The customer supplies handling units to machine builders, who bolt them into their own assembly cells. They need a table-mounted four-axis SCARA robot arm that places and presses small parts, 1,500 a year.

**Work.** Reach 450 mm, stroke 180 mm, payload up to 6 kg. The tool presses down with 150 N. Top speeds are 420°/s at the shoulder, 720°/s at the elbow, 1,100 mm/s in lift and 2,400°/s in tool rotation. Both arm joints swing at least 130° to each side, and the tool turns once each way. It returns to a point within ±0.02 mm. The payload must not drop or turn when power is cut.

**Fit.** The table has four M10 bolts on a 150 mm square and two 6 mm dowels. The base may take 200 mm by 280 mm, cable entries included. The cell roof is 800 mm above the table. Two people lift the arm in, so 30 kg at most. Grippers clamp on a round end, 20 h7 and 30 mm long, and have a 5 mm lead.

**Supply.** The customer's 200 V controller stands apart and feeds 1,100 W of motors in all, by one power and one signal cable. Users want a 9-pin and a 15-pin D-sub and two 6 mm and two 4 mm air lines at the base, repeated on the outer arm. Nothing may hang outside the arm joints, because hoses there have snagged on fixtures. Cells run two shifts, and no cable should need changing for five years. Indoors, dry, IP20.

**Money.** Works cost below €4,500 without the controller, with tooling repaid within two years. We are a machining and assembly shop, and we cannot cut gear or belt teeth.

## Design

**What the reach and the press force ask**

Pressing with 150 N at 450 mm tilts the shoulder with 150 x 0.45 = 67.5 N m. At the elbow, 250 mm from the tool, it is 37.5 N m. The ±0.02 mm is harder. One arcminute of play in a shoulder gear, usual for a good planetary, moves the tool 450 x 0.00029 = 0.13 mm. Both arm joints therefore get strain wave gears, which have practically no backlash.

I split the reach into 200 and 250 mm.

**Lifting only the shaft**

A lift in the base column would raise both arms and their gears at every stroke. A slide at the arm's end would carry the rotation motor up and down with its cable. I choose a bought ball screw spline instead: one hollow shaft, 20 mm across and 385 long, with a screw nut that lifts it and a spline nut that turns it. Only about 0.6 kg, the shaft and its two collars, moves with the tool, and the gripper's lead runs through its 14 mm bore. The price is coupling: the screw nut must turn with the spline nut, or the shaft climbs 20 mm a turn.

**Shoulder and elbow on one pattern**

Each joint has a 400 W servo in line with a cup-type gear. At 80:1 the shoulder's 420°/s needs 5,600 rpm. The elbow takes 50:1, because 720°/s is then 6,000 rpm, the motor's limit; 80:1 would need 9,600. The shoulder motor gives 1.27 x 80 x 0.8 = 81 N m rated, and the controller caps its peak at 170, under the gear's 178. The elbow is held to its gear's 33 N m rated and 73 peak. I estimate the outer arm with 6 kg at 0.81 kg m², so at that peak it reaches top speed in 0.81 x 12.6 / 73 = 0.14 s.

One crossed roller bearing, 70 x 100 x 13, takes all the tilt at each joint. A spaced pair of ball bearings would use height that the cables need. Six M8 bolts at 26 mm radius clamp each hub to the inner arm. At 20 kN each and a friction of 0.13 they hold 400 N m. Both joints share motor, bearing, bearing nut, hub seal and cable reel, which serves the cost aim.

The shoulder motor hangs inside the column, its lower end 48 mm above the table, so the base stays narrow. The elbow motor stands on the outer arm and reaches 617 mm.

**Twelve lines through two turning joints**

Power, signals, earth, user wires and air make twelve lines of 3 to 6 mm. A hollow gear would need a bore of about 19 mm for them, and its motor would move aside and drive by a belt, at both joints. I keep the motors in line and lead the harness round the output shaft's stem. It enters the inner arm by a curved slot 14 mm wide.

At either stop each loop winds half a turn. On the bare 32 mm stem a 4 mm cable would bend at 18 mm radius. An acetal reel of 56 mm makes that 30 mm, or 7.5 diameters. Springs guard the tied ends, and slide tape covers the cast walls where the loops touch them.

**Driving the shaft inside the outer arm**

A 200 W servo turns the screw nut by a 32:50 belt, 12.8 mm of lift per motor turn. That gives 2π x 0.64 x 0.9 / 0.0128 = 283 N rated and 848 N peak. A 30-tooth driver would give 7 % more, but full lift with full rotation in the adverse direction would then ask 3,700 x 50 / 30 = 6,170 rpm of a motor that ends at 6,000.

Rotation has a 100 W servo and needs 15:1. In one stage an 18-tooth driver would ask for a 270-tooth wheel, 258 mm across, in an arm 133 mm wide. Two belts do it, 18:75 and 20:72, for 4.3 N m rated and 13 peak. At peak the second belt pulls 13 / 0.0344 = 378 N against 400 allowed, so it is 20 mm wide. Without belt losses it would be 419 N, so the controller must cap this peak too.

The payload hangs on a screw, so one brake is not enough: with the screw nut held, the shaft could still turn and sink. One 0.64 N m brake sits on the lift motor's shaft and holds 314 N against about 65 N of weight. A second holds the intermediate shaft of the rotation drive.

**Castings, one profile and bought teeth**

The base and the outer arm's frame are gravity die castings in A356, each round one sand core. Gravity dies accept that core and cost less than pressure dies, which suits 1,500 a year. Sealing and bearing faces are machined.

The inner arm could be a third cored casting. A 6063 extrusion gives the same closed box, with 10 mm decks and 5 mm sides, for the price of a simple die, so cost decides for it. Hood, bottom cover, end caps and lids are moulded in PC-ABS. Plates are laser-cut, but for the lift motor's, which is milled. Since we cannot cut teeth, the pulleys are turned from bought toothed stock, with flanges staked on the drivers.

Motors with absolute encoders, gears, bearings, brakes, belts and connectors are bought. A lithium cell in the base keeps the encoders counting.

**Building it and getting back in**

Each joint is built into its casting: spindle, bearing and clamp ring from the inner arm's side, then gear and motor from the other. The inner arm is bolted on through a window in its top deck, and the finished outer arm through one in its lower deck. The harness is then drawn in, with each joint at its stop to set the slack, and the hood and the inner arm's end caps follow.

Service loops let the rear plate come 150 mm off with everything connected. The user plate rises as far. The lift belt is the awkward job: its motor unit must come out and the brake come off first.

**Check against the brief**

- **Reach, stroke, swing:** met, 450 mm, 180 mm, ±152° and ±147.5° where 130° is asked, with ±360° at the tool.
- **Payload and press force:** lift force met, 283 N rated against 65 N of weight or 150 N of pressing. Swinging the payload is to be tested: at the elbow's top speed 6 kg pulls 6 x 12.6² x 0.25 = 238 N sideways on the shaft, and 6 x (7.3² x 0.2 + 19.9² x 0.25) = 658 N if the shoulder swings at top speed too. The shaft and spline nut must be checked for that before release, and the controller may have to slow the arm while the shaft is low.
- **Speeds:** met for each axis alone, at 5,160 to 6,000 rpm. Met too for full lift with full rotation in the adverse direction, where the lift motor turns at 3,700 x 50 / 32 = 5,780 rpm.
- **±0.02 mm:** to be tested. Side force is a weak spot: 100 N at full stroke bends the shaft alone by about 0.34 mm (232 mm overhang, plain tube), and the frame adds to it, so the buyer must be asked what side force to expect.
- **Power cut:** met at rest, both brakes close, with 314 N against 65 N and 2.3 N m against 0.2 N m. How far a moving load runs on is to be tested. The lift brake is on the motor's side of the belt, so a broken belt would let the shaft fall on to its rubber buffer. The last rotation belt, if broken, would let it turn and sink. At rest the weight loads the lift belt with only 65 x 0.02 / (2π x 0.0239) = 9 N, but peaks of 126 N wear it. Whether each nut needs its own brake stays open, for the risk assessment to settle before release. The manual must in any case have the shaft let down on to its buffer, or propped, before anyone reaches under the tool.
- **Base and roof:** met, 180 x 253 mm with glands, of 200 x 280. The shaft tops out at 684 mm and the gripper lead's arch at about 710, under the roof's 800.
- **Mass:** met, 27 kg of 30 allowed.
- **Table, tool end, user connections:** met: 11 mm holes on a 150 mm square, a 20 x 30 mm end, and all six connections at both places. The buyer must confirm the dowels' 110 mm spacing.
- **Supply:** met, 400 + 400 + 200 + 100 = 1,100 W of 200 V motors, by one power and one signal cable.
- **No lines outside the joints:** met. Only the gripper's own lines run over the hood.
- **Five years on the cables:** to be tested. I estimate that three lines dip to 6 or 7 diameters near mid travel, so I order cable rated for 6.
- **IP20:** met. At the bottom of the stroke the shaft sinks below the hood's neck, and would leave an open 42 mm hole, which the 39.5 mm collar needs. The neck's cap therefore runs down as a fixed tube of the same bore, to just above the screw pulley. With the shaft down, the collar closes the tube. With it up, (42 - 20) / 2 = 11 mm is left round the shaft, under the 12.5 mm of IP20.
- **Cost and tooling:** not costed. Shared joint parts, the extrusion, gravity dies and toothed stock serve them. Before release both need a sum, against €4,500 and two years.

design.py (build123d, millimetres) builds the pieces and their assembly, and ends with product, the parts list, where each made piece names the folder of its shop programs. Its other words: bodies: what moves as one, the first standing still; joins: how the copies of a body hold; joints: a tree, each at 0 in the pose drawn; couples: gears, screws, belts and cables; cables: drawn only; order: each copy with the way it comes from, and how far; show: about six seconds of the product at work; stands: false if it is held, hung or bolted down; mounted: what a wall, door or bench holds; yearly: how many are made in a year; spec: the ratings, loads, sizes and flows of such a product; drives: what moves each axis; tools: tool points with their payload; unit: two parts of one bought reducer or screw. Part 1 of 5:

FILE: design.py
import math
from functools import cache
from typing import NamedTuple

from build123d import *


UP, DOWN = (0, 0, 1), (0, 0, -1)
STANDS = (Align.CENTER, Align.CENTER, Align.MIN)
PITCH = {3: 0.5, 4: 0.7, 5: 0.8, 6: 1.0, 8: 1.25, 10: 1.5}
TAP_DRILL = {3: 2.5, 4: 3.3, 5: 4.2, 6: 5.0, 8: 6.8, 10: 8.5}
CLEAR = {3: 3.4, 4: 4.5, 5: 5.5, 6: 6.6, 8: 9.0}
LEAD_IN = 0.7  # chamfer of a seat in a casting
SLIP = 0.02  # off the diameter of a pilot that slides into an H7 bore
TIGHT = 0.04  # on the diameter of a seat that is pressed in
NIP = 0.15  # air under a ring that clamps a crossed roller bearing: more than the 0.1 that the bearing may be under its width
KEYS = {8: (3, 1.8, 1.4), 10: (3, 1.8, 1.4), 11: (4, 2.5, 1.8)}  # DIN 6885 by shaft: width, depth in the shaft and in the hub


class Holes(NamedTuple):
    """Like holes from one face. kind: drilled, tapped, reamed or sunk (a flat counterbore)."""

    name: str
    at: list
    way: tuple
    d: float
    depth: float
    kind: str = "drilled"
    through: bool = False


class Gear(NamedTuple):
    """A cup-type strain wave set and the joint that takes it; lengths count from the flexspline's boss."""

    od: float
    pilot: float
    cup: float
    length: float
    flange: float
    circle: float
    screw: int
    screw_length: int
    seat: float
    ratio: int
    boss: float
    boss_bore: float
    boss_circle: float
    boss_screw: int
    seal: float  # outside of the stem's oil seal
    shim: float  # grip ring under the boss
    bearing_h: float  # heights over arm 1's face: the crossed roller bearing, the middle of the harness's reel, and the floor of the gear's pot
    reel_h: float
    pot_h: float


class Servo(NamedTuple):
    """An AC servo motor by its flange (IEC-style square, pilot and bolt circle)."""

    square: float
    pilot: float
    circle: float
    screw: int
    flange: float
    length: float
    shaft: float
    reach: float


def polar(r, angles, z=None, about=(0, 0)):
    spots = [(about[0] + r * math.cos(math.radians(a)), about[1] + r * math.sin(math.radians(a))) for a in angles]
    return spots if z is None else level(spots, z)


def evenly(count, first=0):
    return [first + 360 * k / count for k in range(count)]


def level(spots, z):
    return [(x, y, z) for x, y in spots]


def corners(x, y, about=(0, 0)):
    return [(about[0] + i * x, about[1] + j * y) for i, j in ((1, 1), (-1, 1), (-1, -1), (1, -1))]


def both_sides(spots):
    return [(i * x, y) for x, y in spots for i in (1, -1)]


# ---------------------------------------------------------------- axes
ARM1, ARM2, STROKE = 200, 250, 180
J1_RANGE, J2_RANGE, J4_RANGE = 152, 147.5, 360
J1_POSE, J2_POSE, J3_POSE = 146, -150, 7

# ---------------------------------------------------------------- base
FOOT, FOOT_H, FOOT_CORNER, FOOT_SEAT_Z, FOOT_SEAT = 180, 20, 12, 17, 64
FOOT_BOLTS = corners(75, 75)
FOOT_DOWELS = both_sides([(55, 75)])
NOTCH_W, NOTCH_H = 30, 5
COLUMN_R, COLUMN_TOP, COLUMN_EDGE, BASE_WALL = 80, 289, 1.5, 7
BOX_HALF, BOX_BACK, BOX_TOP, BOX_BLEND, PLINTH_H = 64, 124, 281, 4, 15
BOX_FLOOR, BOX_CEILING, BACK_WALL = 8, 273, 10
RIM_Z, WEB_Z, WEB_T, BASE_POT_R, BASE_POT_EDGE = 265, 165, 8, 39.5, 6
EARTH_BAR, EARTH_BAR_Y, EARTH_BAR_T, EARTH_BAR_RIM, EARTH_SINK = [(45, z) for z in (108, 120, 132)], -112, 6, 7.5, 1  # the base's three earth screws
CAST_STOCK, CAST_DRAFT = 2, 1
BOTTOM_PLATE_R, BOTTOM_RECESS_R = 85, 86
BOTTOM_SCREWS = polar(80, (35, 145, 215, 325))
DOOR_Z, DOOR_H, DOOR_ANGLE, DOOR_T, DOOR_CORNER, DOOR_OPENING = 93, 92, 35, 1.2, 3, 64
DOOR_SCREWS = [(a, DOOR_Z + h) for a in (-29.5, 29.5) for h in (-39, 39)]  # angle from the front, height
BRACKET_SCREWS = both_sides([(29, -90)])
BOX_SPARES = both_sides([(46, -111)])

# Rear plate, in x and height
SHEET = 1.5
RECESS_HALF, RECESS_LOW, RECESS_HIGH, RECESS_CORNER, RECESS_DEPTH, PLATE_GAP = 61.5, 4, 278, 17, 2, 0.7
RIM_LUGS = both_sides([(58.5, 167)])
RIM_HOLES = both_sides([(58.5, 274), (58.5, 9)]) + RIM_LUGS
PLATE_SCREWS = both_sides([(51, 264), (51, 20)])
OPENING = [(37, 13), (52, 34), (52, 250), (37, 271), (-37, 271), (-52, 250), (-52, 34), (-37, 13)]
DISC_AT, DISC_D, DISC_OPENING = (0, 87), 95, 76
DISC_SCREWS = polar(43, evenly(4, 60))
GLANDS, GLAND_THREAD = both_sides([(18.7, 0)]), 25  # M25 x 1.5 cable glands
REAR_SOCKETS = {9: (-30, 150), 15: (30, 150)}
REAR_FITTINGS = {(6, "blue"): (43, 42), (6, "white"): (-43, 42), (4, "blue"): (29, 24), (4, "white"): (-29, 24)}
BLANK_AT, BLANK_HOLE = (42, 188), 16
EARTH_AT = (-13, 204)
DSUB = {9: (16.4, 25), 15: (24.7, 33.3)}  # D-subminiature shells E and A: width, screw spacing
DSUB_H, JACK_H = 7.9, 4.8
FITTING_THREAD, FITTING_IN, FITTING_OUT, FITTING_NUT = {4: 12, 6: 14}, 12, 18, 3.5  # bulkhead unions for 4 and 6 mm tube

# ---------------------------------------------------------------- J1 and J2; heights count from arm 1's face
ARM_SEAT, ARM_SEAT_D = 0.5, 72
NOSE_D, NOSE_H, STEM_D, STEM_RAMP = 16, 8, 32, 25
BEARING_BORE, BEARING_OD, BEARING_W, BEARING_LAND = 70, 100, 13, 92  # crossed roller RB7013
LOCK_D, LOCK_H, LOCK_PITCH, LOCK_RELIEF, LOCK_PINS = 80, 15, 1.5, (67.7, 3), polar(37.3, evenly(4))  # the bearing's nut, M70 x 1.5
SHOULDER_D, SHOULDER_T = 78, 5
HUB_SEAL, HUB_SEAL_OFF, STEM_SEAL_W = (LOCK_D, 95, 8), 14, 7
POT_FLOOR, POT_H, POT_GAP = 4, 14, 2  # floor under the stem's seal, height of the flexspline's boss over the pot's underside, gap round the stem
HUB_BOLTS, HUB_DOWEL, DOWEL_IN = polar(26, range(80, 281, 40)), polar(15, [180]), 8
SLOT_R, SLOT_W, SLOT_ANGLE = 24, 14, 38  # the harness's way through the joint
GROMMET_WALL, GROMMET_GRIP, GROMMET_LIP, GROMMET_IN = 0.7, 0.2, 2.5, 6
REEL_D, REEL_L, REEL_EDGE, REEL_HORN, REEL_SINK = 56, 36, 1.5, 21.5, 10  # a cable of 4 winds on it at 7.5 diameters' radius
REEL_OFF, REEL_GROOVE = (REEL_D - STEM_D) / 2, (18, 1.5)  # off the stem, away from the slot; diameter and depth of the groove over the vent
TAPE_T, TAPE_W, POT_TAPE_LAP, BASE_TAPE_Z, ARM_TAPE_Z = 0.3, 50, 5, 200, 427  # slide tape on the castings, where the harness moves
BOSS_T, SPACER_T, CUP_WALL = 3.5, 3, 0.8
VENT_AT, VENT_D, VENT_OFF = (-4, 0), 3, 6  # the vent leaves the stem so far outside the pot
PIPE_D, PIPE_BORE, PIPE_L, PIPE_IN = 4, 2.5, 22, 7  # J2's cup opens upward: its 15 g of grease stand 4 under this pipe's mouth
J1_GEAR = Gear(85, 67, 63, 37, 10, 75, 4, 16, 88, 80, boss=40, boss_bore=20, boss_circle=30, boss_screw=6, seal=52, shim=0, bearing_h=30, reel_h=69, pot_h=100)  # CSG-25-2A
J2_GEAR = Gear(70, 54, 50, 33, 7.5, 62, 3, 15, 80, 50, boss=32, boss_bore=16, boss_circle=24, boss_screw=5, seal=45, shim=0.5, bearing_h=16, reel_h=58, pot_h=78)  # CSG-20-2A
SPIGOT_H, RIM_T, FLANGE_T, O_CORD = 5, 4, 8, 1.5  # motor flange
O_GROOVE, PILOT_GROOVE_W = (1.2, -3.7, -1.6), 2  # depth, from, to; width of the groove round the motor's pilot
GENERATOR_HUB, GENERATOR_END, GENERATOR_SPACER_D, BUSHING_D, BUSHING_H = 32, 9, 20, 3.8, 2
SERVO_400 = Servo(60, 50, 70, 5, 7, 98, 14, 30)
SERVO_200 = Servo(60, 50, 70, 5, 7, 76, 11, 30)
SERVO_100 = Servo(40, 30, 46, 4, 5, 82, 8, 25)
ENCODER_H, OUTLET, SHAFT_STEP = 22, 9, 4.5  # a motor's shaft has its shoulder this far from the flange
RING_TOP, RING_COLLAR_R, RING_CIRCLE, RING_SINK, RING_MOUTH = 304, 61, 71, 8.5, 0.7
RING_SCREWS = polar(RING_CIRCLE, evenly(8))
J1_STOP_ANGLES = (21, 33, 78, 123, 152, 168)  # to each side of the front; the last pair holds the bolts
J2_RING_R, J2_RING_SINK = 59, 4.5
J2_RING_SCREWS = polar(54, evenly(8, 22.5))
J2_STOP_R, J2_STOP_ANGLE, STOP_SPACER_H = 70, 19, 7

# ---------------------------------------------------------------- arm 1
ARM_LOW, ARM_H, ARM_HALF, ARM_BARREL, ARM_CORNER = 315, 62, 62, 4, 10
ARM_TOP, ARM_MID = ARM_LOW + ARM_H, ARM_LOW + ARM_H / 2
ARM_FROM, ARM_TO = -58, 249
ARM_DECK, ARM_SIDE, ARM_WINDOW, WINDOW_SHIFT = 10, 5, 70, 22  # a window is drawn out toward the arm's middle
ARM_BONDS, BOND_SEAT_D, BOND_SINK = [(42, -20), (42, 20)], 12, 0.5  # earth screws in the lower deck
HUB_WASHER_SEAT, LOBE_H = 17, 7
SADDLE_X, SADDLE, ARM_TIE = 49, (12, 20, 16), (30, 12)  # the harness is tied down so far from each joint
CAP_H, CAP_EDGE, CAP_WALL, CAP_SINK = 12, 7, 2.5, 4.2
CAP_SCREWS = both_sides([(45, 19), (38, -20.5)])
LID_L, LID_W, LID_SIDE, LID_H, LID_WALL, LID_SINK, LID_SLOPE, LID_LAND = 122, 85, 96, 6.5, 2, 3.5, 30, 1.2
LID_SCREWS = corners(47, 31)
TOP_LID_X, LOW_LID_X = 8, 188
J2_STOPS = polar(J2_STOP_R, (180 - J2_STOP_ANGLE, 180 + J2_STOP_ANGLE), about=(ARM1, 0))

# ---------------------------------------------------------------- hood; x counts from J2
HOOD_REAR, HOOD_FRONT, HOOD_SIDE_R = (-35, 65), (ARM2, 53), 1700  # centre and radius of each end
HOOD_LOW, HOOD_STEP_Z, HOOD_TOP, HOOD_WALL = 392, 453, 626, 3
SKIRT_DRAFT, HOOD_DRAFT, HOOD_INSET, HOOD_EDGE = 2.5, 3.3, 5.8, 13
HOOD_CROWN = [(-100, 540), (-86, 581), (-65, 608), (-27, 623), (11, HOOD_TOP), (54, 622), (109, 610), (152, 596), (193, 580), (223, 565), (255, 543), (281, 513), (297, 479), (307, 440)]
CROWN_R = 125  # across the hood
HOOD_SCREWS = [(x, i * y) for x, y in ((40, 55.5), (207, 47.5)) for i in (1, -1)]
SCOOP_R, SCOOP_DRAFT, SCOOP_EDGE = 8.5, 2, 12
HOOD_SINK, HOOD_SINK_D, HOOD_SINK_WALL, HOOD_BLEND = 3, 9, 2.5, 3
HOOD_POST_TOP = HOOD_STEP_Z - HOOD_SINK - HOOD_SINK_WALL
NECK_R, NECK_TOP, NECK_DRAFT = 26.6, 584, 2.5
NECK_CAP_R, NECK_CAP_LOW, NECK_CAP_TOP, NECK_CAP_BORE = 31, 580, 595, 42
NECK_TUBE_R, NECK_TUBE_LOW = 23, 494  # the cap runs down as a tube, to 3 above the stroke buffer, and keeps fingers out when the shaft is down
BAND_LOW, BAND_TOP, BAND_T = 572, 590, 1.5
LAMP_X, LAMP_Z, LAMP_BOSS_R, LAMP_THREAD = 179, 596, 15, 16
PAD_X, PAD_Z, PAD_SLOPE, PAD_L, PAD_W, PAD_OPENING = 105, 614, 9.5, 110, 74, (78, 58)
USER_PLATE = (104, 70)
USER_SCREWS = corners(46, 28)
BROACH_HOLE, BROACH_SHANK, BROACH_D, BROACH_T = 6.4, 1.5, 8.7, 2  # M4 broaching nut for plastics
USER_SOCKETS = {9: (-10, 10), 15: (-28, 0)}
USER_FITTINGS = {(6, "blue"): (11, -19), (6, "white"): (28, -8), (4, "blue"): (-12, -20), (4, "white"): (8, 18)}
BUTTON_AT, BUTTON_THREAD = (31, 17), 8
USER_EARTH_AT = (7, 0)

# ---------------------------------------------------------------- arm 2 frame
FRAME_LOW, FRAME_WELL, FRAME_FLOOR, FRAME_DECK, FRAME_TOP = 396, 402, 410, 416, 447  # sole; floors behind the tower, before it, and beyond the bulkhead; rim
FRAME_PAD, DECK_PAD, BULKHEAD_X, BULKHEAD_T = 412, 418, 128, 6
FRAME_INSET, FRAME_WALL, FRAME_DRAFT, FRAME_STOCK, FRAME_BAY_W = 4.5, 8, 1.5, 1.5, 82  # the bays before the tower leave a stout beam to each side
TOWER_R, CHAMBER_R, CHAMBER_DRAW, CHAMBER_TOP, SILL_Z = 50.5, 46.5, 1.5, 480, 409
ARM_POT_R, ARM_POT_DRAW, ARM_POT_EDGE = 33.5, 0.5, 3
WINDOW_ANGLE, WINDOW_FLARE = 51, 11  # the harness's window, to each side of the rear
TOWER_PAD_X, TOWER_PAD_W, TOWER_SCREWS = -55, 26, [(-7, -10), (7, -10)]  # for the spring plate; across, and height from the tower's top
BELT_WELL_Z, BELT_WELL_R, RING_WELL_D, WELL_THROAT = 405, (16, 41), 74, 34  # the J4 belts lie partly in the sole
POST_D, PAD_D = 10, 12
ARM_BRACKET_X, ARM_BRACKET_Y = 65, 3
ARM_BRACKET_SCREWS = [(ARM_BRACKET_X, -14), (ARM_BRACKET_X, -27)]

# ---------------------------------------------------------------- J3 and J4
SHAFT_D, SHAFT_BORE, SHAFT_L, SHAFT_TIP, TOOL_END, LEAD = 20, 14, 385, 299, 30, 20  # tool end: 20 h7 for a split clamp
COLLAR_D, COLLAR_H, COLLAR_SLIT, COLLAR_SCREW_X, COLLAR_SEAT, COLLAR_NOTCH = 39.5, 11, 1.5, 14, 5, 7.5
NUT_BODY_D, NUT_FLANGE_D, NUT_FLANGE_T, NUT_INNER_D = 56, 72, 6, 44  # ball screw spline 2020
NUT_SCREWS, SLEEVE_SCREWS = polar(32, evenly(4, 45)), polar(32, evenly(4))
SPLINE_FACE, SPLINE_SEAT, SPLINE_BARREL, SPLINE_LOW, SPLINE_TOP = 393, 404, 30, 351, 427
SCREW_LOW, SCREW_SEAT, SCREW_FACE, SCREW_PILOT, HELIX_FROM = 429, 454, 472, 24, 111
SPLINE_PULLEY_SCREWS, SCREW_PULLEY_SCREWS = polar(19, evenly(6)), polar(16.5, evenly(6))
BUFFER_D, BUFFER_BORE, BUFFER_T, BUFFER_IN, BUFFER_GRIP = 41, 22, 8, 2, 0.4  # J3's lower stop, 2 beyond the stroke
BELT_PITCH, BELT_BACK, PITCH_LINE, RIM_RING_T = 3, 1.3, 0.38, 1  # 3GT timing belts
GROOVE_R, GROOVE_DEPTH, GROOVE_FLANK, GROOVE_TIP = 0.85, 1.14, 10, 0.25  # 3GT pulley groove
LIP = 0.4  # height and overhang of the lip that is staked over a pulley's rim
J3_TEETH, J4_FIRST, J4_SECOND = (32, 50), (18, 75), (20, 72)  # driver and driven
J3_X, J4_X, IDLER_X = 151.4, 97.7, 173  # suit belts of 321, 300 and 300
J3_BELT, FIRST_BELT, SECOND_BELT = (474, 9), (393.5, 9), (372, 20)  # lower edge and width
J3_PULLEY_H, J3_RING_SEAT, J4_RING_SEAT, J4_PULLEY_H, J4_FACE_W = 13, 22, 13.6, 20.5, 10
J3_KEY, J4_KEY, KEY_FROM, END_THREAD = 22, 16, 6, 8  # lengths; the shafts' ends are tapped M3, but for the pinion's
END_WASHER_D, END_WASHER_T, PINION_WELL = 13, 3, (13.5, 4)
PINION_SCREW, PINION_WASHER = 4, (4.3, 12, 1.6)  # DIN 7349 heavy washer: bore, outside, thickness
PINION_RELIEF = (4.3, 3.2)  # before that screw's thread, as in DIN 332-2, so that it has length to stretch
PINION_LOW, PINION_TOP, PINION_RING_SEAT, PINION_BORE, IDLER_FACE_W = 371.5, 392.5, 15.4, 10, 10.5
IDLER_BOSS_D, IDLER_BOSS_H = 23, 0.5  # under the idler pulley: the second belt's upper rim
IDLER_D, IDLER_COLLAR, IDLER_ENDS, IDLER_KEYS = 12, 16, (374.5, 443), ((376.5, 25), (432, 10))  # each key's lower end and length
IDLER_BEARINGS, IDLER_BEARING_OD, IDLER_BEARING_W = (406, 423), 28, 8  # 6001
IDLER_TOP, IDLER_R, IDLER_BARREL, IDLER_LIP = 434, 36, 36, 2
IDLER_SCREWS, IDLER_HEEL = polar(30.5, (0, 58, -58)), polar(30.5, [180])  # clear of the J3 motor, for a straight key
J3_PLATE_Z, J3_PLATE_T, J3_PLATE, J4_PLATE_T, J4_PLATE, TENSION = 485, 5, (58, 97), 5, (44, 72), 3
J3_CHEEKS = (21, 35.5)  # under the plate, to each side of the belt
J3_PLATE_SCREWS, J4_PLATE_SCREWS = [(-20.5, 43), (-20.5, -43), (15, -43)], [(-14, -29), (14, -29), (0, 29)]
BRAKE_D, BRAKE_H, BRAKE_FLANGE, BRAKE_SPIGOT, BRAKE_HUB_D, BRAKE_HUB, BRAKE_BORE = 42, 17, 3.5, (50, 2), 20, (-3, 9.5), 11
BRAKE_EARS = [(0, 30), (0, -30)]
PAN_WALL, PAN_DRAFT, PAN_EAR_Z, PAN_HOLE = 2, 3, 387, 42  # the hole passes the lower collar
PAN_TIERS = [(380, 2.8, [(105, 24), (IDLER_X, 42), (ARM2, 41)]), (367, 2.8, [(IDLER_X, 18), (ARM2, 39.5)]), (353, 5, [(ARM2, 29)])]  # floor, edge radius, and circles
PAN_SCREWS = [(x, i * y) for x, y in ((120, 33.5), (244, 45)) for i in (1, -1)]

# ---------------------------------------------------------------- harness carriers and battery board
BRACKET_T, BRACKET_BEND, BRACKET_K = 4, 4, 0.38
BASE_BRACKET_Y, BASE_BRACKET_HALF, BASE_BRACKET_NECK, BASE_BRACKET_FRONT = -102.5, 42, 178, -80
ARM_BRACKET_END, ARM_BRACKET_NECK, ARM_BRACKET_FOOT, ARM_BRACKET_BONDS = -34, 506, 17, [(63, 513), (76, 513)]  # and its earth screws
GUARD_D, GUARD_WIRE, GUARD_L, BUNDLE_D = 22, 1.4, 45, 17
BASE_GUARD, ARM_GUARD, GUARD_TIES = (14, 149), (14, 51), (4, -5)  # off the middle, and height of the tied end (in arm 2, over the tower); the spring's tie, and the one that grips the lines
TIE_W, TIE_T, STRAP = 3.5, 1, 14
JUNCTION, JUNCTION_SCREWS, BAYS = (46, 16, 12), both_sides([(15, -3)]), (-15, 0, 15)
PLUG, PLUG_IN = (14, 16, 9), 6  # passes the joints' grommets and the cable springs
BASE_JUNCTIONS, ARM_JUNCTION = both_sides([(24, 108)]), (86, 535)
BOARD, BOARD_T, BOARD_AT, STANDOFF_H = (48, 34), 1.6, (-15, 247), 8
BOARD_SCREWS = corners(20, 13)
BOARD_PLUGS = {"cell": (9, 11), "spare": (-7, 11), "base": (9, -11), "arm": (-7, -11)}
CELL_D, CELL_L, CELL_AT = 17, 33.5, (26, 247)

# ---------------------------------------------------------------- frames of the links and faces
IN_ARM1 = Rot(0, 0, 90 + J1_POSE)
IN_ARM2 = IN_ARM1 * Pos(ARM1, 0, 0) * Rot(0, 0, J2_POSE)
AT_QUILL = IN_ARM2 * Pos(ARM2, 0, 0)
FLIP = Rot(180, 0, 0)
J1_FIXED, J1_OUTPUT = Pos(0, 0, ARM_LOW) * Rot(0, 0, -90) * FLIP, IN_ARM1 * Pos(0, 0, ARM_LOW) * Rot(0, 0, 180) * FLIP
J2_FIXED, J2_OUTPUT = IN_ARM2 * Pos(0, 0, ARM_TOP), IN_ARM1 * Pos(ARM1, 0, ARM_TOP) * Rot(0, 0, 180)
REAR = Plane.XZ.offset(BOX_BACK - RECESS_DEPTH).location
PAD = Pos(PAD_X, 0, PAD_Z) * Rot(0, PAD_SLOPE, 0)


# ================================================================ shared features
def outline(profile):
    """The corners of a turned section; a third number breaks that corner by a chamfer."""
    points = []
    for before, here, after in zip([profile[-1], *profile], profile, [*profile[1:], profile[0]]):
        if len(here) == 2:
            points.append(here)
            continue
        for other in (before, after):
            share = here[2] / math.dist(here[:2], other[:2])
            points.append((here[0] + (other[0] - here[0]) * share, here[1] + (other[1] - here[1]) * share))
    return points


def turn(profile, mode=Mode.ADD):
    """Revolves a section of (radius, height) about z."""
    with BuildSketch(Plane.XZ) as section:
        Polygon(*outline(profile), align=None)
    revolve(section.sketch, Axis.Z, mode=mode)


def rod(d, low, high, at=((0, 0),), mode=Mode.ADD):
    with Locations(*level(at, low)):
        Cylinder(d / 2, high - low, align=STANDS, mode=mode)


def bore(d, low, high, at=((0, 0),)):
    rod(d, low, high, at, Mode.SUBTRACT)


def cone(d, z, low, high, draft, at=((0, 0),), mode=Mode.ADD):
    """A boss that is d across at height z and narrows upward by its draft."""
    slope = math.tan(math.radians(draft))
    with Locations(*level(at, low)):
        Cone(d / 2 + (z - low) * slope, d / 2 + (z - high) * slope, high - low, align=STANDS, mode=mode)


def lead_in(d, z, inward, x=0, wide=LEAD_IN):
    """Chamfers the mouth of a bore that runs up (1) or down (-1) from z."""
    with Locations(Plane((x, 0, z), z_dir=(0, 0, inward)).location):
        Cone(d / 2 + wide, d / 2, wide, align=STANDS, mode=Mode.SUBTRACT)


def hexagon(flats, low, high, turned=0):
    with BuildSketch(Plane.XY.offset(low)) as section:
        RegularPolygon(flats / 2, 6, major_radius=False, rotation=turned)
    extrude(section.sketch, amount=high - low)


def drill_depth(holes):
    """A blind thread or reamed hole is drilled deeper, for the tool's lead."""
    if holes.through or holes.kind in ("drilled", "sunk"):
        return holes.depth
    return holes.depth + (2 * PITCH[holes.d] if holes.kind == "tapped" else 1)


def core_drill(holes):
    return {"tapped": TAP_DRILL.get(holes.d), "reamed": holes.d - 0.2}.get(holes.kind, holes.d)


def drill(*table):
    for holes in table:
        with Locations(*(Plane(at, z_dir=holes.way).location for at in holes.at)):
            Cylinder(holes.d / 2, holes.depth, align=STANDS, mode=Mode.SUBTRACT)
            if drill_depth(holes) > holes.depth:
                Cylinder(core_drill(holes) / 2, drill_depth(holes), align=STANDS, mode=Mode.SUBTRACT)


def radial(name, r, z, angle, d, depth, kind="tapped", through=True):
    return Holes(name, polar(r, [angle], z), polar(1, [angle + 180], 0)[0], d, depth, kind, through)


def wrapped(circles, grow=0):
    """The taut outline round circles (x, radius) that lie along x."""
    circles = [(x, r + grow) for x, r in circles]
    with BuildSketch() as shape:
        if len(circles) == 1:
            with Locations((circles[0][0], 0)):
                Circle(circles[0][1])
        else:
            leans = [math.degrees(math.acos((a[1] - b[1]) / (b[0] - a[0]))) for a, b in zip(circles, circles[1:])]
            turns = [360 - leans[0], *leans, -leans[-1]]
            with BuildLine():
                for k, (x, r) in enumerate(circles):
                    for side in (1, -1) if 0 < k < len(circles) - 1 else (1,):
                        CenterArc((x, 0), r, side * turns[k + 1], side * (turns[k] - turns[k + 1]))
                for a, b, lean in zip(circles, circles[1:], leans):
                    for side in (lean, -lean):
                        Line(polar(a[1], [side], about=(a[0], 0))[0], polar(b[1], [side], about=(b[0], 0))[0])
            make_face()
    return shape.sketch


def boss_face(gear):
    """Height of the flexspline's boss."""
    return gear.pot_h + POT_H


def seat_face(gear):
    """Height of the face that takes a joint's motor flange."""
    return boss_face(gear) + gear.length + gear.screw + 1 + SPIGOT_H


def generator_h(gear):
    """Height of the wave generator's set screws, with its cam under the flexspline's teeth."""
    return boss_face(gear) + gear.length + 1


def spline_face(gear):
    """Height of the face that takes a joint's circular spline."""
    return boss_face(gear) + gear.length - gear.flange


def boss_bolts(gear):
    return polar(gear.boss_circle / 2, evenly(8, 22.5))


def gear_screws(gear):
    return polar(gear.circle / 2, evenly(16, 11.25))


def flange_screws(gear):
    return polar(gear.seat / 2 + 5, evenly(4))


def servo_screws(servo):
    return polar(servo.circle / 2, evenly(4, 45))


def gear_bores(gear):
    """Diameter and floor of each step in a gear's seat, from its mouth inward."""
    seal = gear.pot_h + POT_FLOOR
    return [(gear.seat, spline_face(gear)), (gear.pilot, seal + STEM_SEAL_W), (gear.seal, seal), (gear.boss + 2 * POT_GAP, gear.pot_h)]


def gear_mouths(gear):
    """Diameter, height and width of the chamfers for the O-ring, the circular spline and the seal."""
    bores = gear_bores(gear)
    return [(gear.seat, seat_face(gear), 1), (bores[1][0], bores[0][1], 0.4), (bores[2][0], bores[1][1], LEAD_IN)]


def cable_slot(grow=0):
    with BuildSketch() as slot:
        with BuildLine(mode=Mode.PRIVATE) as middle:
            CenterArc((0, 0), SLOT_R, -SLOT_ANGLE, 2 * SLOT_ANGLE)
        SlotArc(middle.edge(), SLOT_W + 2 * grow)
    return slot.sketch


def key_seat(d, low, length):
    """The floor of a parallel key's seat, on the +x side of a shaft."""
    wide, deep, _ = KEYS[d]
    with BuildSketch(Plane.YZ.offset(d / 2 - deep)) as seat:
        with Locations((0, low + length / 2)):
            SlotOverall(length, wide, rotation=90)
    return seat.sketch


def cut_key_seat(d, low, length):
    extrude(key_seat(d, low, length), amount=KEYS[d][0], dir=(1, 0, 0), mode=Mode.SUBTRACT)


def cut_keyway(d):
    wide, _, deep = KEYS[d]
    Box(d / 2 + deep, wide, 100, align=(Align.MIN, Align.CENTER, Align.CENTER), mode=Mode.SUBTRACT)


def end_thread(z, way, d=3):
    return Holes("end screw", [(0, 0, z)], way, d, END_THREAD, "tapped")


# ================================================================ base
def drafted_block(y0, y1, z0, z1, half, mode=Mode.ADD):
    """A block that is drawn from the mould along x, both ways from the parting."""
    with BuildSketch(Plane.YZ) as section:
        with Locations(((y0 + y1) / 2, (z0 + z1) / 2)):
            Rectangle(y1 - y0, z1 - z0)
    extrude(section.sketch, amount=half, both=True, taper=CAST_DRAFT, mode=mode)


@cache
def base_outside():
    """The casting's outside, with stock on the sole, the top and the rear face."""
    sole, back = -CAST_STOCK - 1.5, -BOX_BACK - CAST_STOCK - 1
    with BuildPart() as foot:
        drafted_block(-FOOT / 2 - 1, FOOT / 2 + 1, sole, FOOT_H + 1.5, FOOT / 2)
        fillet([e for e in foot.edges() if abs(e.center().X) > FOOT / 2 - 1 and abs(e.tangent_at(0).Z) > 0.9], FOOT_CORNER)
        fillet([e for e in foot.edges() if e.center().Z > FOOT_H - 2 and abs(e.center().Y) + abs(e.center().X) > FOOT / 2 - 1], 2.5)
    with BuildPart() as box:
        drafted_block(back, -30, sole, BOX_TOP + 1, BOX_HALF)
        fillet([e for e in box.edges() if abs(e.center().X) > BOX_HALF - 1 and e.center().Z > BOX_TOP - 2], 2)
        drafted_block(back, -FOOT / 2 + 5, sole, PLINTH_H + 1, BOX_HALF + 1.5)
    with BuildPart() as seats:  # the bolt seats are cast, without a spot face
        with BuildSketch(Plane.XY.offset(FOOT_SEAT_Z - 1)):
            with Locations(*corners(FOOT_SEAT + 20, FOOT_SEAT + 20)):
                RectangleRounded(40, 40, 8.5)
        extrude(amount=9)
        drafted_block(-FOOT, FOOT, 0, FOOT_SEAT_Z + 1.3, FOOT, Mode.SUBTRACT)
    with BuildPart() as casting:
        rod(2 * COLUMN_R, 1, COLUMN_TOP - sole)
        add(foot.part)
        fillet([e for e in casting.edges() if abs(math.hypot(*tuple(e @ 0.5)[:2]) - COLUMN_R) < 0.1 and abs((e @ 0.5).Z - FOOT_H) < 2], 4)
        add(seats.part, mode=Mode.SUBTRACT)
        add(box.part)
        fillet([e for e in casting.edges() if abs(math.hypot(*tuple(e @ 0.5)[:2]) - COLUMN_R) < 0.1 and FOOT < (e @ 0.5).Z < COLUMN_TOP - 1 and (e @ 0.5).Y < -30], BOX_BLEND)
    return casting.part


@cache
def base_room():
    """What the sand core leaves open: column, rear box, gear pot and the two service openings."""
    inner, mouth = COLUMN_R - BASE_WALL, ARM_LOW - seat_face(J1_GEAR) - CAST_STOCK
    spline, pot = ARM_LOW - spline_face(J1_GEAR), ARM_LOW - J1_GEAR.pot_h
    raw = [(d / 2 - CAST_STOCK, ARM_LOW - floor - CAST_STOCK) for d, floor in gear_bores(J1_GEAR)]
    with BuildPart() as web:
        with BuildSketch(Plane.XZ) as section:
            low, high, coves = WEB_Z - 4, WEB_Z + WEB_T + 4, 3
            Polygon((47, low), (54, low), (54, WEB_Z), (inner, WEB_Z), (inner, low), (inner + 2, low), (inner + 2, high), (inner, high), (inner, WEB_Z + WEB_T),
                    (47, WEB_Z + WEB_T), align=None)
            fillet([v for v in section.vertices() if low < v.Y < high and v.X > 50], coves)
        revolve(axis=Axis.Z)
        split(bisect_by=Plane.XZ.offset(COLUMN_R / 2), keep=Keep.BOTTOM)
    with BuildPart() as bulkhead:
        turn([(raw[0][0], mouth), (54, mouth), (54, WEB_Z + 1), (49, WEB_Z + 4), (49, spline + 1), (43, spline + 7), (43, spline + 14), (BASE_POT_R, spline + 18),
              (BASE_POT_R, pot, BASE_POT_EDGE), (raw[3][0], pot), (raw[3][0], raw[1][1]), (raw[1][0], raw[1][1], 2), raw[1][:1] + raw[0][1:], raw[0]])
        add(web.part)
    with BuildPart() as room:
        with BuildSketch(Plane.XY.offset(BOX_FLOOR)):
            with Locations((0, (BACK_WALL - BOX_BACK - 30) / 2)):
                RectangleRounded(2 * (BOX_HALF - BASE_WALL), BOX_BACK - BACK_WALL - 30, 4)
        extrude(amount=BOX_CEILING - BOX_FLOOR)
        bore(2 * COLUMN_R, RIM_Z, COLUMN_TOP)
        land = BEARING_LAND / 2 - CAST_STOCK
        turn([(0, -10), (inner, -10), (inner, RIM_Z, 4), (land, RIM_Z, 2), (land, COLUMN_TOP + 10), (0, COLUMN_TOP + 10)])
        with BuildSketch(Plane.XZ.offset(BOX_BACK - BACK_WALL - 1)) as rear:
            Polygon(*OPENING, align=None)
            fillet(rear.vertices(), 5)
        extrude(amount=BACK_WALL + 10)
        with BuildSketch(Plane.XZ.offset(-50)):
            with Locations((0, DOOR_Z)):
                RectangleRounded(DOOR_OPENING, DOOR_OPENING, 8)
        extrude(amount=50 - COLUMN_R - 8)
        add(bulkhead.part, mode=Mode.SUBTRACT)
        # The earth bar stands out from the side wall, behind the rear opening
        (x, low), (_, high) = EARTH_BAR[0], EARTH_BAR[-1]
        with BuildSketch(Plane.XZ.offset(-EARTH_BAR_Y - EARTH_BAR_T)):
            with Locations((x - EARTH_BAR_RIM, (low + high) / 2)):
                RectangleRounded(30, high - low + 2 * EARTH_BAR_RIM, 5, align=(Align.MIN, Align.CENTER))
        extrude(amount=EARTH_BAR_T + EARTH_SINK, mode=Mode.SUBTRACT)
    return room.part


def rear_outline(gap=0):
    """The recess for the connector plate, round the tapped lugs of its rim."""
    x, c = RECESS_HALF, RECESS_CORNER
    side = [(x - c, RECESS_LOW), (x, RECESS_LOW + c), (x, RECESS_HIGH - c), (x - c, RECESS_HIGH)]
    with BuildSketch() as shape:
        Polygon(*side, *((-u, v) for u, v in reversed(side)), align=None)
        with Locations(*RIM_LUGS):
            Circle(5.5, mode=Mode.SUBTRACT)
        fillet(shape.vertices(), 3.2)
        if gap:
            offset(amount=-gap)
    return shape.sketch


BASE_SOLE_HOLES = [
    Holes("foot bolts", level(FOOT_BOLTS, 0), UP, 11, FOOT_H + 2, through=True),
    Holes("foot dowels", level(FOOT_DOWELS, 0), UP, 6, FOOT_H + 2, "reamed", True),
    Holes("bottom plate", level(BOTTOM_SCREWS, NOTCH_H), UP, 4, 8, "tapped"),
    Holes("J1 motor flange", level(flange_screws(J1_GEAR), ARM_LOW - seat_face(J1_GEAR)), UP, 4, 8, "tapped"),
    Holes("J1 circular spline", level(gear_screws(J1_GEAR), ARM_LOW - spline_face(J1_GEAR)), UP, 4, 8, "tapped"),
]
BASE_TOP_HOLES = [
    Holes("top ring", level(RING_SCREWS, COLUMN_TOP), DOWN, 8, 16, "tapped"),
    Holes("spring plate", level(BRACKET_SCREWS, BOX_TOP + 1), DOWN, CLEAR[4], BOX_TOP + 1 - BOX_CEILING, through=True),
    Holes("spring plate heads", level(BRACKET_SCREWS, BOX_TOP + 1), DOWN, 8, 4.5, "sunk"),
    Holes("user's threads", level(BOX_SPARES, BOX_TOP + 1), DOWN, 4, 5.5, "tapped"),
]
BASE_REAR_HOLES = [
    Holes("rim", [(x, -BOX_BACK, z) for x, z in RIM_HOLES], (0, 1, 0), 4, 6, "tapped"),
    Holes("connector plate", [(x, RECESS_DEPTH - BOX_BACK, z) for x, z in PLATE_SCREWS], (0, 1, 0), 4, BACK_WALL - RECESS_DEPTH, "tapped", True),
]
BASE_EARTH_HOLES = [
    Holes("earth seats, masked", [(x, EARTH_BAR_Y - EARTH_SINK, z) for x, z in EARTH_BAR], (0, 1, 0), BOND_SEAT_D - 1, EARTH_SINK, "sunk"),
    Holes("earth screws", [(x, EARTH_BAR_Y - EARTH_SINK, z) for x, z in EARTH_BAR], (0, 1, 0), 4, EARTH_BAR_T + EARTH_SINK, "tapped", True),
]
BASE_DOOR_HOLES = [radial("maintenance plate", COLUMN_R, z, 90 + a, 4, BASE_WALL + 0.5) for a, z in DOOR_SCREWS]
BASE_BEARING_Z = ARM_LOW - J1_GEAR.bearing_h - BEARING_W


def make_base():
    with BuildPart() as base:
        add(base_outside())
        add(base_room(), mode=Mode.SUBTRACT)
        with Locations((0, FOOT - BOX_BACK, 0)):
            Box(2 * FOOT, 2 * FOOT, COLUMN_TOP, align=STANDS, mode=Mode.INTERSECT)
        # Sole: recess for the bottom plate and a notch to each side
        bore(2 * BOTTOM_RECESS_R, 0, NOTCH_H)
        Box(FOOT + 10, NOTCH_W, NOTCH_H, align=STANDS, mode=Mode.SUBTRACT)
        # Gear seat, open downward
        mouth = ARM_LOW - seat_face(J1_GEAR)
        bore(2 * 56, mouth - CAST_STOCK - 1, mouth)
        for d, floor in gear_bores(J1_GEAR):
            bore(d, mouth, ARM_LOW - floor)
        for d, height, wide in gear_mouths(J1_GEAR):
            lead_in(d, ARM_LOW - height, 1, wide=wide)
        # Seat of the crossed roller bearing
        bore(BEARING_OD, BASE_BEARING_Z, COLUMN_TOP)
        bore(BEARING_LAND, RIM_Z, COLUMN_TOP)
        lead_in(BEARING_OD, COLUMN_TOP, -1)
        # The column's edge is broken under the top ring
        turn([(COLUMN_R - COLUMN_EDGE, COLUMN_TOP), (COLUMN_R + 1, COLUMN_TOP), (COLUMN_R + 1, COLUMN_TOP - COLUMN_EDGE - 1)], Mode.SUBTRACT)
        extrude(REAR * rear_outline(), amount=RECESS_DEPTH, dir=(0, -1, 0), mode=Mode.SUBTRACT)
        drill(*BASE_SOLE_HOLES, *BASE_TOP_HOLES, *BASE_REAR_HOLES, *BASE_EARTH_HOLES, *BASE_DOOR_HOLES)
    return base.part


def sheet(flat, thickness):
    with BuildPart() as plate:
        extrude(flat, amount=thickness, dir=UP)
    return plate.part


def bottom_plate_flat():
    with BuildSketch() as flat:
        Circle(BOTTOM_PLATE_R)
        with Locations(*BOTTOM_SCREWS):
            Circle(CLEAR[4] / 2, mode=Mode.SUBTRACT)
    return flat.sketch


def make_bottom_plate():
    return sheet(bottom_plate_flat(), SHEET)


def make_maintenance_plate():
    """Rolled to the column; built about the column's axis."""
    with BuildPart() as plate:
        with BuildSketch(Plane.XY.offset(-DOOR_H / 2)):
            with BuildLine():
                inner = CenterArc((0, 0), COLUMN_R, 90 - DOOR_ANGLE, 2 * DOOR_ANGLE)
                outer = CenterArc((0, 0), COLUMN_R + DOOR_T, 90 - DOOR_ANGLE, 2 * DOOR_ANGLE)
                Line(inner @ 0, outer @ 0)
                Line(inner @ 1, outer @ 1)
            make_face()
        extrude(amount=DOOR_H, dir=UP)
        fillet([e for e in plate.edges() if e.length < 2 * DOOR_T], DOOR_CORNER)
        drill(*(radial("screw", COLUMN_R + 2, z - DOOR_Z, 90 + a, CLEAR[4], 4, "drilled") for a, z in DOOR_SCREWS))
    return plate.part


def dsub_shell(pins, grow=0):
    with BuildSketch() as shell:
        Trapezoid(DSUB[pins][0] + 0.8 + 2 * grow, DSUB_H + 2 * grow, 80, rotation=180)
        fillet(shell.vertices(), 2 + grow)
    return shell.sketch


def jack_spots(pins):
    return both_sides([(DSUB[pins][1] / 2, 0)])


def dsub_cutout(pins):
    with BuildSketch() as cutout:
        add(dsub_shell(pins, 0.4))
        with Locations(*jack_spots(pins)):
            Circle(1.6)
    return cutout.sketch


def connector_plate_flat():
    with BuildSketch() as flat:
        add(rear_outline(PLATE_GAP))
        round_holes = [(CLEAR[4], PLATE_SCREWS), (DISC_OPENING, [DISC_AT]), (BLANK_HOLE, [BLANK_AT]), (4, [EARTH_AT]),
                       (4.2, [(DISC_AT[0] + x, DISC_AT[1] + y) for x, y in DISC_SCREWS])]
        for d, spots in round_holes + [(FITTING_THREAD[tube] + 0.4, [at]) for (tube, _), at in REAR_FITTINGS.items()]:
            with Locations(*spots):
                Circle(d / 2, mode=Mode.SUBTRACT)
        for pins, at in REAR_SOCKETS.items():
            add(Pos(*at) * dsub_cutout(pins), mode=Mode.SUBTRACT)
    return flat.sketch


def make_connector_plate():
    return sheet(connector_plate_flat(), SHEET)


def gland_plate_flat():
    with BuildSketch() as flat:
        Circle(DISC_D / 2)
        with Locations(*GLANDS):
            Circle(GLAND_THREAD / 2 + 0.2, mode=Mode.SUBTRACT)
        with Locations(*DISC_SCREWS):
            Circle(CLEAR[3] / 2, mode=Mode.SUBTRACT)
    return flat.sketch


def make_gland_plate():
    return sheet(gland_plate_flat(), SHEET)


# ================================================================ rings of the two arm joints
def bearing_ring_bore(gear, gap):
    """The inside of a ring that clamps a crossed roller bearing and holds the hub's seal, from the bearing to the arm."""
    seal = gear.bearing_h - HUB_SEAL_OFF + HUB_SEAL[2]
    return [(BEARING_LAND / 2, gear.bearing_h), (BEARING_LAND / 2, seal), (HUB_SEAL[1] / 2, seal), (HUB_SEAL[1] / 2, gap, 0.7)]


TOP_RING_H, TOP_RING_FACE, TOP_SPIGOT_R = ARM_LOW - COLUMN_TOP - NIP, ARM_LOW - RING_TOP, (BEARING_OD - SLIP) / 2
TOP_RING = [*bearing_ring_bore(J1_GEAR, 1.5), (RING_COLLAR_R, 1.5, 0.5), (RING_COLLAR_R, TOP_RING_FACE), (COLUMN_R, TOP_RING_FACE, 1), (COLUMN_R, TOP_RING_H, 0.5),
            (TOP_SPIGOT_R, TOP_RING_H), (TOP_SPIGOT_R, J1_GEAR.bearing_h, 0.5)]
J1_STOP_HOLES = polar(RING_CIRCLE, [180 + i * a for a in J1_STOP_ANGLES for i in (1, -1)])
TOP_RING_HOLES = [
    Holes("ring screws", level(RING_SCREWS, TOP_RING_FACE), UP, CLEAR[8], TOP_RING_H - TOP_RING_FACE, through=True),
    Holes("ring screw heads", level(RING_SCREWS, TOP_RING_FACE), UP, 14, RING_SINK, "sunk"),
    Holes("stop bolt places", level(J1_STOP_HOLES, TOP_RING_FACE), UP, 10, TOP_RING_H - TOP_RING_FACE, "tapped", True),
]
J2_RING_H = FRAME_LOW - ARM_TOP - NIP
J2_RING = [(BEARING_OD / 2, J2_RING_H, 0.5), (BEARING_OD / 2, J2_GEAR.bearing_h), *bearing_ring_bore(J2_GEAR, 1), (J2_RING_R, 1, 0.5), (J2_RING_R, J2_RING_H, 0.5)]
J2_RING_HOLES = [
    Holes("ring screws", level(J2_RING_SCREWS, 1), UP, CLEAR[4], J2_RING_H - 1, through=True),
    Holes("ring screw heads", level(J2_RING_SCREWS, 1), UP, 7.5, J2_RING_SINK, "sunk"),
]


def turned(profile, *holes):
    with BuildPart() as piece:
        turn(profile)
        drill(*holes)
    return piece.part


def make_top_ring():
    with BuildPart() as ring:
        turn(TOP_RING)
        drill(*TOP_RING_HOLES)
        with Locations(*J1_STOP_HOLES):
            lead_in(TOP_RING_HOLES[-1].d, TOP_RING_FACE, 1, wide=RING_MOUTH)
    return ring.part


def make_elbow_ring():
    return turned(J2_RING, *J2_RING_HOLES)


# ================================================================ arm 1
def arm_barrel(half, high):
    edge = half - ARM_BARREL * (2 * high / ARM_H) ** 2
    with BuildSketch() as shape:
        with BuildLine():
            ThreePointArc((edge, -high), (half, 0), (edge, high))
            Line((edge, high), (-edge, high))
            ThreePointArc((-edge, high), (-half, 0), (-edge, -high))
            Line((-edge, -high), (edge, -high))
        make_face()
    return shape.sketch


def arm_outline(inset=0):
    with BuildSketch() as shape:
        add(arm_barrel(ARM_HALF - inset, ARM_H / 2 - inset))
        fillet(shape.vertices(), ARM_CORNER - inset)
    return shape.sketch


def arm_section():
    """The extrusion: thick decks for the joints, thin sides, and a lobe for each cap screw."""
    with BuildSketch() as void:
        add(arm_barrel(ARM_HALF - ARM_SIDE, ARM_H / 2 - ARM_DECK))
        for y, z in CAP_SCREWS:  # the upper lobes run into the corners
            reach = 20 if z > 0 else 11
            with Locations((y + math.copysign(reach / 2 - 5.5, y), z + math.copysign(4.5, z))):
                Rectangle(reach, 20, mode=Mode.SUBTRACT)
        fillet(void.vertices(), 2.5)
    with BuildSketch() as section:
        add(arm_outline())
        add(void.sketch, mode=Mode.SUBTRACT)
    return section.sketch


def shifted(spots, x, turned=1):
    return [(x + turned * u, v) for u, v in spots]


def arm_face_holes(z, way, x, saddle_x, lid_x, stops, stop_d):
    """One deck of arm 1: a joint's pilot, bolts and dowel, its stop bolts and harness saddle, and the other joint's lid."""
    return [
        Holes("hub pilot", [(x, 0, z)], way, NOSE_D, ARM_DECK, "reamed", True),
        Holes("hub bolts", level(shifted(HUB_BOLTS, x, -1), z), way, CLEAR[8], ARM_DECK, through=True),
        Holes("hub dowel", level(shifted(HUB_DOWEL, x, -1), z), way, 5, ARM_DECK, "reamed", True),
        Holes("stop bolts", level(stops, z), way, stop_d, ARM_DECK, "tapped", True),
        Holes("harness saddle", [(saddle_x, 0, z)], way, 4, ARM_DECK, "tapped", True),
        Holes("lid screws", level(shifted(LID_SCREWS, lid_x), z), way, 3, 6.5, "tapped"),
    ]


def arm_window(x):
    with BuildSketch() as window:
        with Locations((x, 0)):
            SlotCenterToCenter(WINDOW_SHIFT, ARM_WINDOW)
    return window.sketch


LOW_WINDOW_X, TOP_WINDOW_X = ARM1 - WINDOW_SHIFT / 2, WINDOW_SHIFT / 2

ARM_LOW_HOLES = [*arm_face_holes(-ARM_H / 2, UP, 0, SADDLE_X, LOW_LID_X, [(RING_CIRCLE, 0)], 10), Holes("earth screws", level(ARM_BONDS, -ARM_H / 2), UP, 4, ARM_DECK, "tapped", True)]
ARM_TOP_HOLES = arm_face_holes(ARM_H / 2, DOWN, ARM1, ARM1 - SADDLE_X, TOP_LID_X, J2_STOPS, 8)
ARM_SEATS = [Holes("earth seats, masked", level(ARM_BONDS, ARM_DECK - ARM_H / 2), DOWN, BOND_SEAT_D, BOND_SINK, "sunk"),
             Holes("washer seats beside the lobes", level(shifted(HUB_BOLTS[::5], 0, -1), ARM_DECK + LOBE_H - ARM_H / 2), DOWN, HUB_WASHER_SEAT, LOBE_H, "sunk")]
ARM_END_HOLES = [Holes("cap screws", [(x, y, z) for y, z in CAP_SCREWS], (way, 0, 0), 4, 10, "tapped") for x, way in ((ARM_FROM, 1), (ARM_TO, -1))]


def make_arm_1():
    """Built about the J1 axis at half its height."""
    with BuildPart() as arm:
        extrude(Plane.YZ.offset(ARM_FROM) * arm_section(), amount=ARM_TO - ARM_FROM, dir=(1, 0, 0))
        for joint, window_x in ((Pos(0, 0, -ARM_H / 2) * Rot(0, 0, 180), LOW_WINDOW_X), (Pos(ARM1, 0, ARM_H / 2) * Rot(0, 180, 0), TOP_WINDOW_X)):
            with Locations(joint):
                Cylinder(ARM_SEAT_D / 2, ARM_SEAT, align=STANDS, mode=Mode.SUBTRACT)
            extrude(Pos(0, 0, joint.position.Z) * arm_window(window_x), amount=ARM_DECK + 8, dir=Plane(joint).z_dir, mode=Mode.SUBTRACT)
            extrude(joint * cable_slot(), amount=ARM_DECK + 1, dir=Plane(joint).z_dir, mode=Mode.SUBTRACT)
        drill(*ARM_LOW_HOLES, *ARM_TOP_HOLES, *ARM_SEATS, *ARM_END_HOLES)
    return arm.part


def cap_outside():
    with BuildPart() as body:
        extrude(arm_outline(), amount=CAP_H, dir=UP, taper=3)
        fillet(body.edges().group_by(Axis.Z)[-1], CAP_EDGE)
        cone(8.6, CAP_H - CAP_SINK, CAP_H - CAP_SINK, CAP_H + 1, -3, CAP_SCREWS, Mode.SUBTRACT)
    return body.part


def make_end_cap():
    with BuildPart() as room:
        extrude(arm_outline(CAP_WALL), amount=CAP_H - CAP_WALL, dir=UP, taper=3)
        fillet(room.edges().group_by(Axis.Z)[-1], CAP_EDGE - CAP_WALL)
        cone(12, CAP_H - CAP_SINK - 2, CAP_H - CAP_SINK - 2, CAP_H, -10, CAP_SCREWS, Mode.SUBTRACT)
        cone(8.4, 0, 0, CAP_H, -1.5, CAP_SCREWS, Mode.SUBTRACT)
    with BuildPart() as cap:
        add(cap_outside())
        add(room.part, mode=Mode.SUBTRACT)
        cone(CLEAR[4], CAP_H - CAP_SINK, 0, CAP_H, 1, CAP_SCREWS, Mode.SUBTRACT)
    return cap.part


def lid_outline(inset=0):
    x, y = LID_SIDE / 2, LID_W / 2
    with BuildSketch() as shape:
        with BuildLine():
            ThreePointArc((x, -y), (LID_L / 2, 0), (x, y))
            Line((x, y), (-x, y))
            ThreePointArc((-x, y), (-LID_L / 2, 0), (-x, -y))
            Line((-x, -y), (x, -y))
        make_face()
        fillet(shape.vertices(), 12)
        if inset:
            offset(amount=-inset)
    return shape.sketch


def lid_outside():
    with BuildPart() as body:
        extrude(lid_outline(), amount=LID_LAND, dir=UP, taper=2)
        extrude(body.faces().sort_by(Axis.Z)[-1], amount=LID_H - LID_LAND, taper=LID_SLOPE)
        fillet(body.edges().group_by(Axis.Z)[-1], 3)
        cone(6.6, LID_H - LID_SINK, LID_H - LID_SINK, LID_H + 1, -3, LID_SCREWS, Mode.SUBTRACT)
    return body.part


def make_arm_lid():
    with BuildPart() as room:
        extrude(lid_outline(LID_WALL), amount=LID_H - LID_WALL, dir=UP, taper=LID_SLOPE)
        fillet(room.edges().group_by(Axis.Z)[-1], 1.5)
        cone(10, 0, 0, LID_H, -5, LID_SCREWS, Mode.SUBTRACT)
    with BuildPart() as lid:
        add(lid_outside())
        add(room.part, mode=Mode.SUBTRACT)
        bore(CLEAR[3], 0, LID_H, LID_SCREWS)
    return lid.part


# ================================================================ covers of arm 2
def hood_plan(inset, z):
    """Arm 2 seen from above: two round ends joined by long arcs."""
    (xa, ra), (xb, rb) = HOOD_REAR, HOOD_FRONT
    far_a, far_b, r = HOOD_SIDE_R - ra, HOOD_SIDE_R - rb, HOOD_SIDE_R - inset
    x = (far_a**2 - far_b**2 + xb**2 - xa**2) / (2 * (xb - xa))
    centre = Vector(x, -math.sqrt(far_a**2 - (x - xa) ** 2))
    a, b = (centre + (Vector(end, 0) - centre).normalized() * r for end in (xa, xb))
    with BuildSketch(Plane.XY.offset(z)) as plan:
        with BuildLine():
            ThreePointArc(b, (x, centre.Y + r), a)
            ThreePointArc(a, (xa - ra + inset, 0), (a.X, -a.Y))
            ThreePointArc((a.X, -a.Y), (x, -centre.Y - r), (b.X, -b.Y))
            ThreePointArc((b.X, -b.Y), (xb + rb - inset, 0), b)
        make_face()
    return plan.sketch


def hood_profile(y, wall):
    """The hood seen from the side, cut at y: the crown falls away to both flanks."""
    crown, sink = Edge.make_spline([Vector(p) for p in HOOD_CROWN]), wall + y * y / (2 * CROWN_R)
    points = [Vector(p) + crown.tangent_at(Vector(p)).cross(Vector(UP)) * sink for p in HOOD_CROWN]
    with BuildSketch(Plane.XZ.offset(y)) as profile:
        with BuildLine():
            Spline(*points)
            Polyline(points[-1], (points[-1].X, 400), (-120, 400), points[0])
        make_face()
    return profile.sketch


@cache
def hood_body(wall):
    """The hood as a solid; with a wall, the room inside it."""
    start = HOOD_STEP_Z - 9
    with BuildPart() as pad:
        with BuildSketch(Plane.XY.offset(PAD_Z - 40)):
            with Locations((PAD_X, 0)):
                RectangleRounded(PAD_L + 2 - 2 * wall, PAD_W + 3 - 2 * wall, 8 - wall)
        extrude(amount=60, taper=2)
        split(bisect_by=Plane(PAD).offset(-wall), keep=Keep.BOTTOM)
        if not wall:
            fillet(pad.faces().sort_by(Axis.Z)[-1].edges(), 1.5)
    with BuildPart() as skirt:
        extrude(hood_plan(wall, HOOD_LOW), amount=HOOD_STEP_Z - HOOD_LOW - wall, taper=SKIRT_DRAFT)
        fillet(skirt.edges().group_by(Axis.Z)[-1], 0.8 if wall else 2.5)
    with BuildPart() as body:
        extrude(hood_plan(HOOD_INSET - 0.5 + wall, start), amount=HOOD_TOP + 9 - start, taper=HOOD_DRAFT)
        loft([hood_profile(y, wall) for y in (-66, -33, 0, 33, 66)], mode=Mode.INTERSECT)
        fillet([e for e in body.edges() if e.center().Z > HOOD_STEP_Z + 15 and e.geom_type != GeomType.LINE], HOOD_EDGE - wall)
        # Four scoops lead down to the screws
        cone(2 * (SCOOP_R + wall), HOOD_STEP_Z, start - 5, HOOD_TOP + 9, -SCOOP_DRAFT, HOOD_SCREWS, Mode.SUBTRACT)
        scoops = [f for f in body.faces().filter_by(GeomType.CONE) if f.bounding_box().size.X < 40]
        lips = [e for f in scoops for e in f.edges() if e.center().Z > start + 1 and e.geom_type != GeomType.LINE]
        fillet(lips, SCOOP_EDGE - wall)
        add(skirt.part)
        add(pad.part)
        cone(2 * (NECK_R - wall), NECK_TOP, 500, NECK_TOP + wall, NECK_DRAFT * (0.9 if wall else 1), [(ARM2, 0)])
        cone(2 * (LAMP_BOSS_R - wall), LAMP_Z, LAMP_Z - 40, LAMP_Z - wall, 2, [(LAMP_X, 0)])
        for x, r in () if wall else ((ARM2, NECK_R), (LAMP_X, LAMP_BOSS_R)):
            boss = next(f for f in body.faces().filter_by(GeomType.CONE) if abs(f.bounding_box().center().X - x) < 5 and r < f.bounding_box().size.Y < 3 * r)
            fillet([e for e in boss.edges() if e.geom_type == GeomType.BSPLINE], HOOD_BLEND)
        # The screws' heads are sunk into the scoops' floors
        seat, rim = HOOD_STEP_Z - HOOD_SINK, HOOD_SINK_WALL * bool(wall)
        cone(HOOD_SINK_D + 2 * rim, seat, seat - rim, HOOD_STEP_Z, -SCOOP_DRAFT, HOOD_SCREWS, Mode.SUBTRACT)
    return body.part


HOOD_HOLES = [Holes("user plate", [tuple((PAD * Pos(x, y, 0)).position) for x, y in USER_SCREWS], tuple(-Plane(PAD).z_dir), BROACH_HOLE, HOOD_WALL, through=True)]


@cache
def hood_moulding():
    with BuildPart() as hood:
        add(hood_body(0))
        add(hood_body(HOOD_WALL), mode=Mode.SUBTRACT)
        with BuildSketch(Plane.XY.offset(PAD_Z - 15)):
            with Locations((PAD_X, 0)):
                RectangleRounded(*PAD_OPENING, 6)
        extrude(amount=30, mode=Mode.SUBTRACT)
        bore(LAMP_THREAD + 0.3, LAMP_Z - HOOD_WALL, LAMP_Z, [(LAMP_X, 0)])
        bore(CLEAR[4], HOOD_POST_TOP, HOOD_STEP_Z, HOOD_SCREWS)
    return hood.part


def make_hood():
    with BuildPart() as hood:
        add(hood_moulding())
        drill(*HOOD_HOLES)
    return hood.part


def pan_body(wall):
    """The bottom cover's three tiers, hanging from the frame: over the first belt, the second, and the spline nut."""
    with BuildPart() as body:
        top = FRAME_LOW
        for floor, edge, circles in PAN_TIERS:
            with BuildPart(mode=Mode.PRIVATE) as tier:
                extrude(Pos(0, 0, top) * wrapped(circles, -wall), amount=top - floor - wall, dir=DOWN, taper=PAN_DRAFT)
                fillet(tier.edges().group_by(Axis.Z)[0], edge - wall)
            add(tier.part)
            top = floor + 4
    return body.part


def pan_outside():
    with BuildPart() as body:
        add(pan_body(0))
        cone(9.6, FRAME_LOW, PAN_EAR_Z, FRAME_LOW, -2, PAN_SCREWS)
        for x, y in PAN_SCREWS:
            inward = Vector(0.3 * (x < IDLER_X), -math.copysign(1, y))
            with BuildSketch(Plane((x, y, FRAME_LOW), x_dir=inward, z_dir=DOWN)):
                Rectangle(7, 3.6, align=(Align.MIN, Align.CENTER))
            extrude(amount=FRAME_LOW - PAN_EAR_Z, taper=2)
    return body.part


def make_bottom_cover():
    with BuildPart() as cover:
        add(pan_outside())
        add(pan_body(PAN_WALL), mode=Mode.SUBTRACT)
        cone(CLEAR[4], PAN_EAR_Z, PAN_EAR_Z, FRAME_LOW, -1, PAN_SCREWS, Mode.SUBTRACT)
        bore(PAN_HOLE, PAN_TIERS[-1][0], FRAME_LOW, [(ARM2, 0)])
    return cover.part


def user_plate_flat():
    with BuildSketch() as flat:
        RectangleRounded(*USER_PLATE, 4)
        for d, spots in [(CLEAR[4], USER_SCREWS), (BUTTON_THREAD + 0.3, [BUTTON_AT]), (4, [USER_EARTH_AT])] + [(FITTING_THREAD[tube] + 0.4, [at]) for (tube, _), at in USER_FITTINGS.items()]:
            with Locations(*spots):
                Circle(d / 2, mode=Mode.SUBTRACT)
        for pins, at in USER_SOCKETS.items():
            add(Pos(*at) * Rot(0, 0, 90) * dsub_cutout(pins), mode=Mode.SUBTRACT)
    return flat.sketch


def make_user_plate():
    return sheet(user_plate_flat(), SHEET)


def neck_r(z):
    return NECK_R + (NECK_TOP - z) * math.tan(math.radians(NECK_DRAFT))
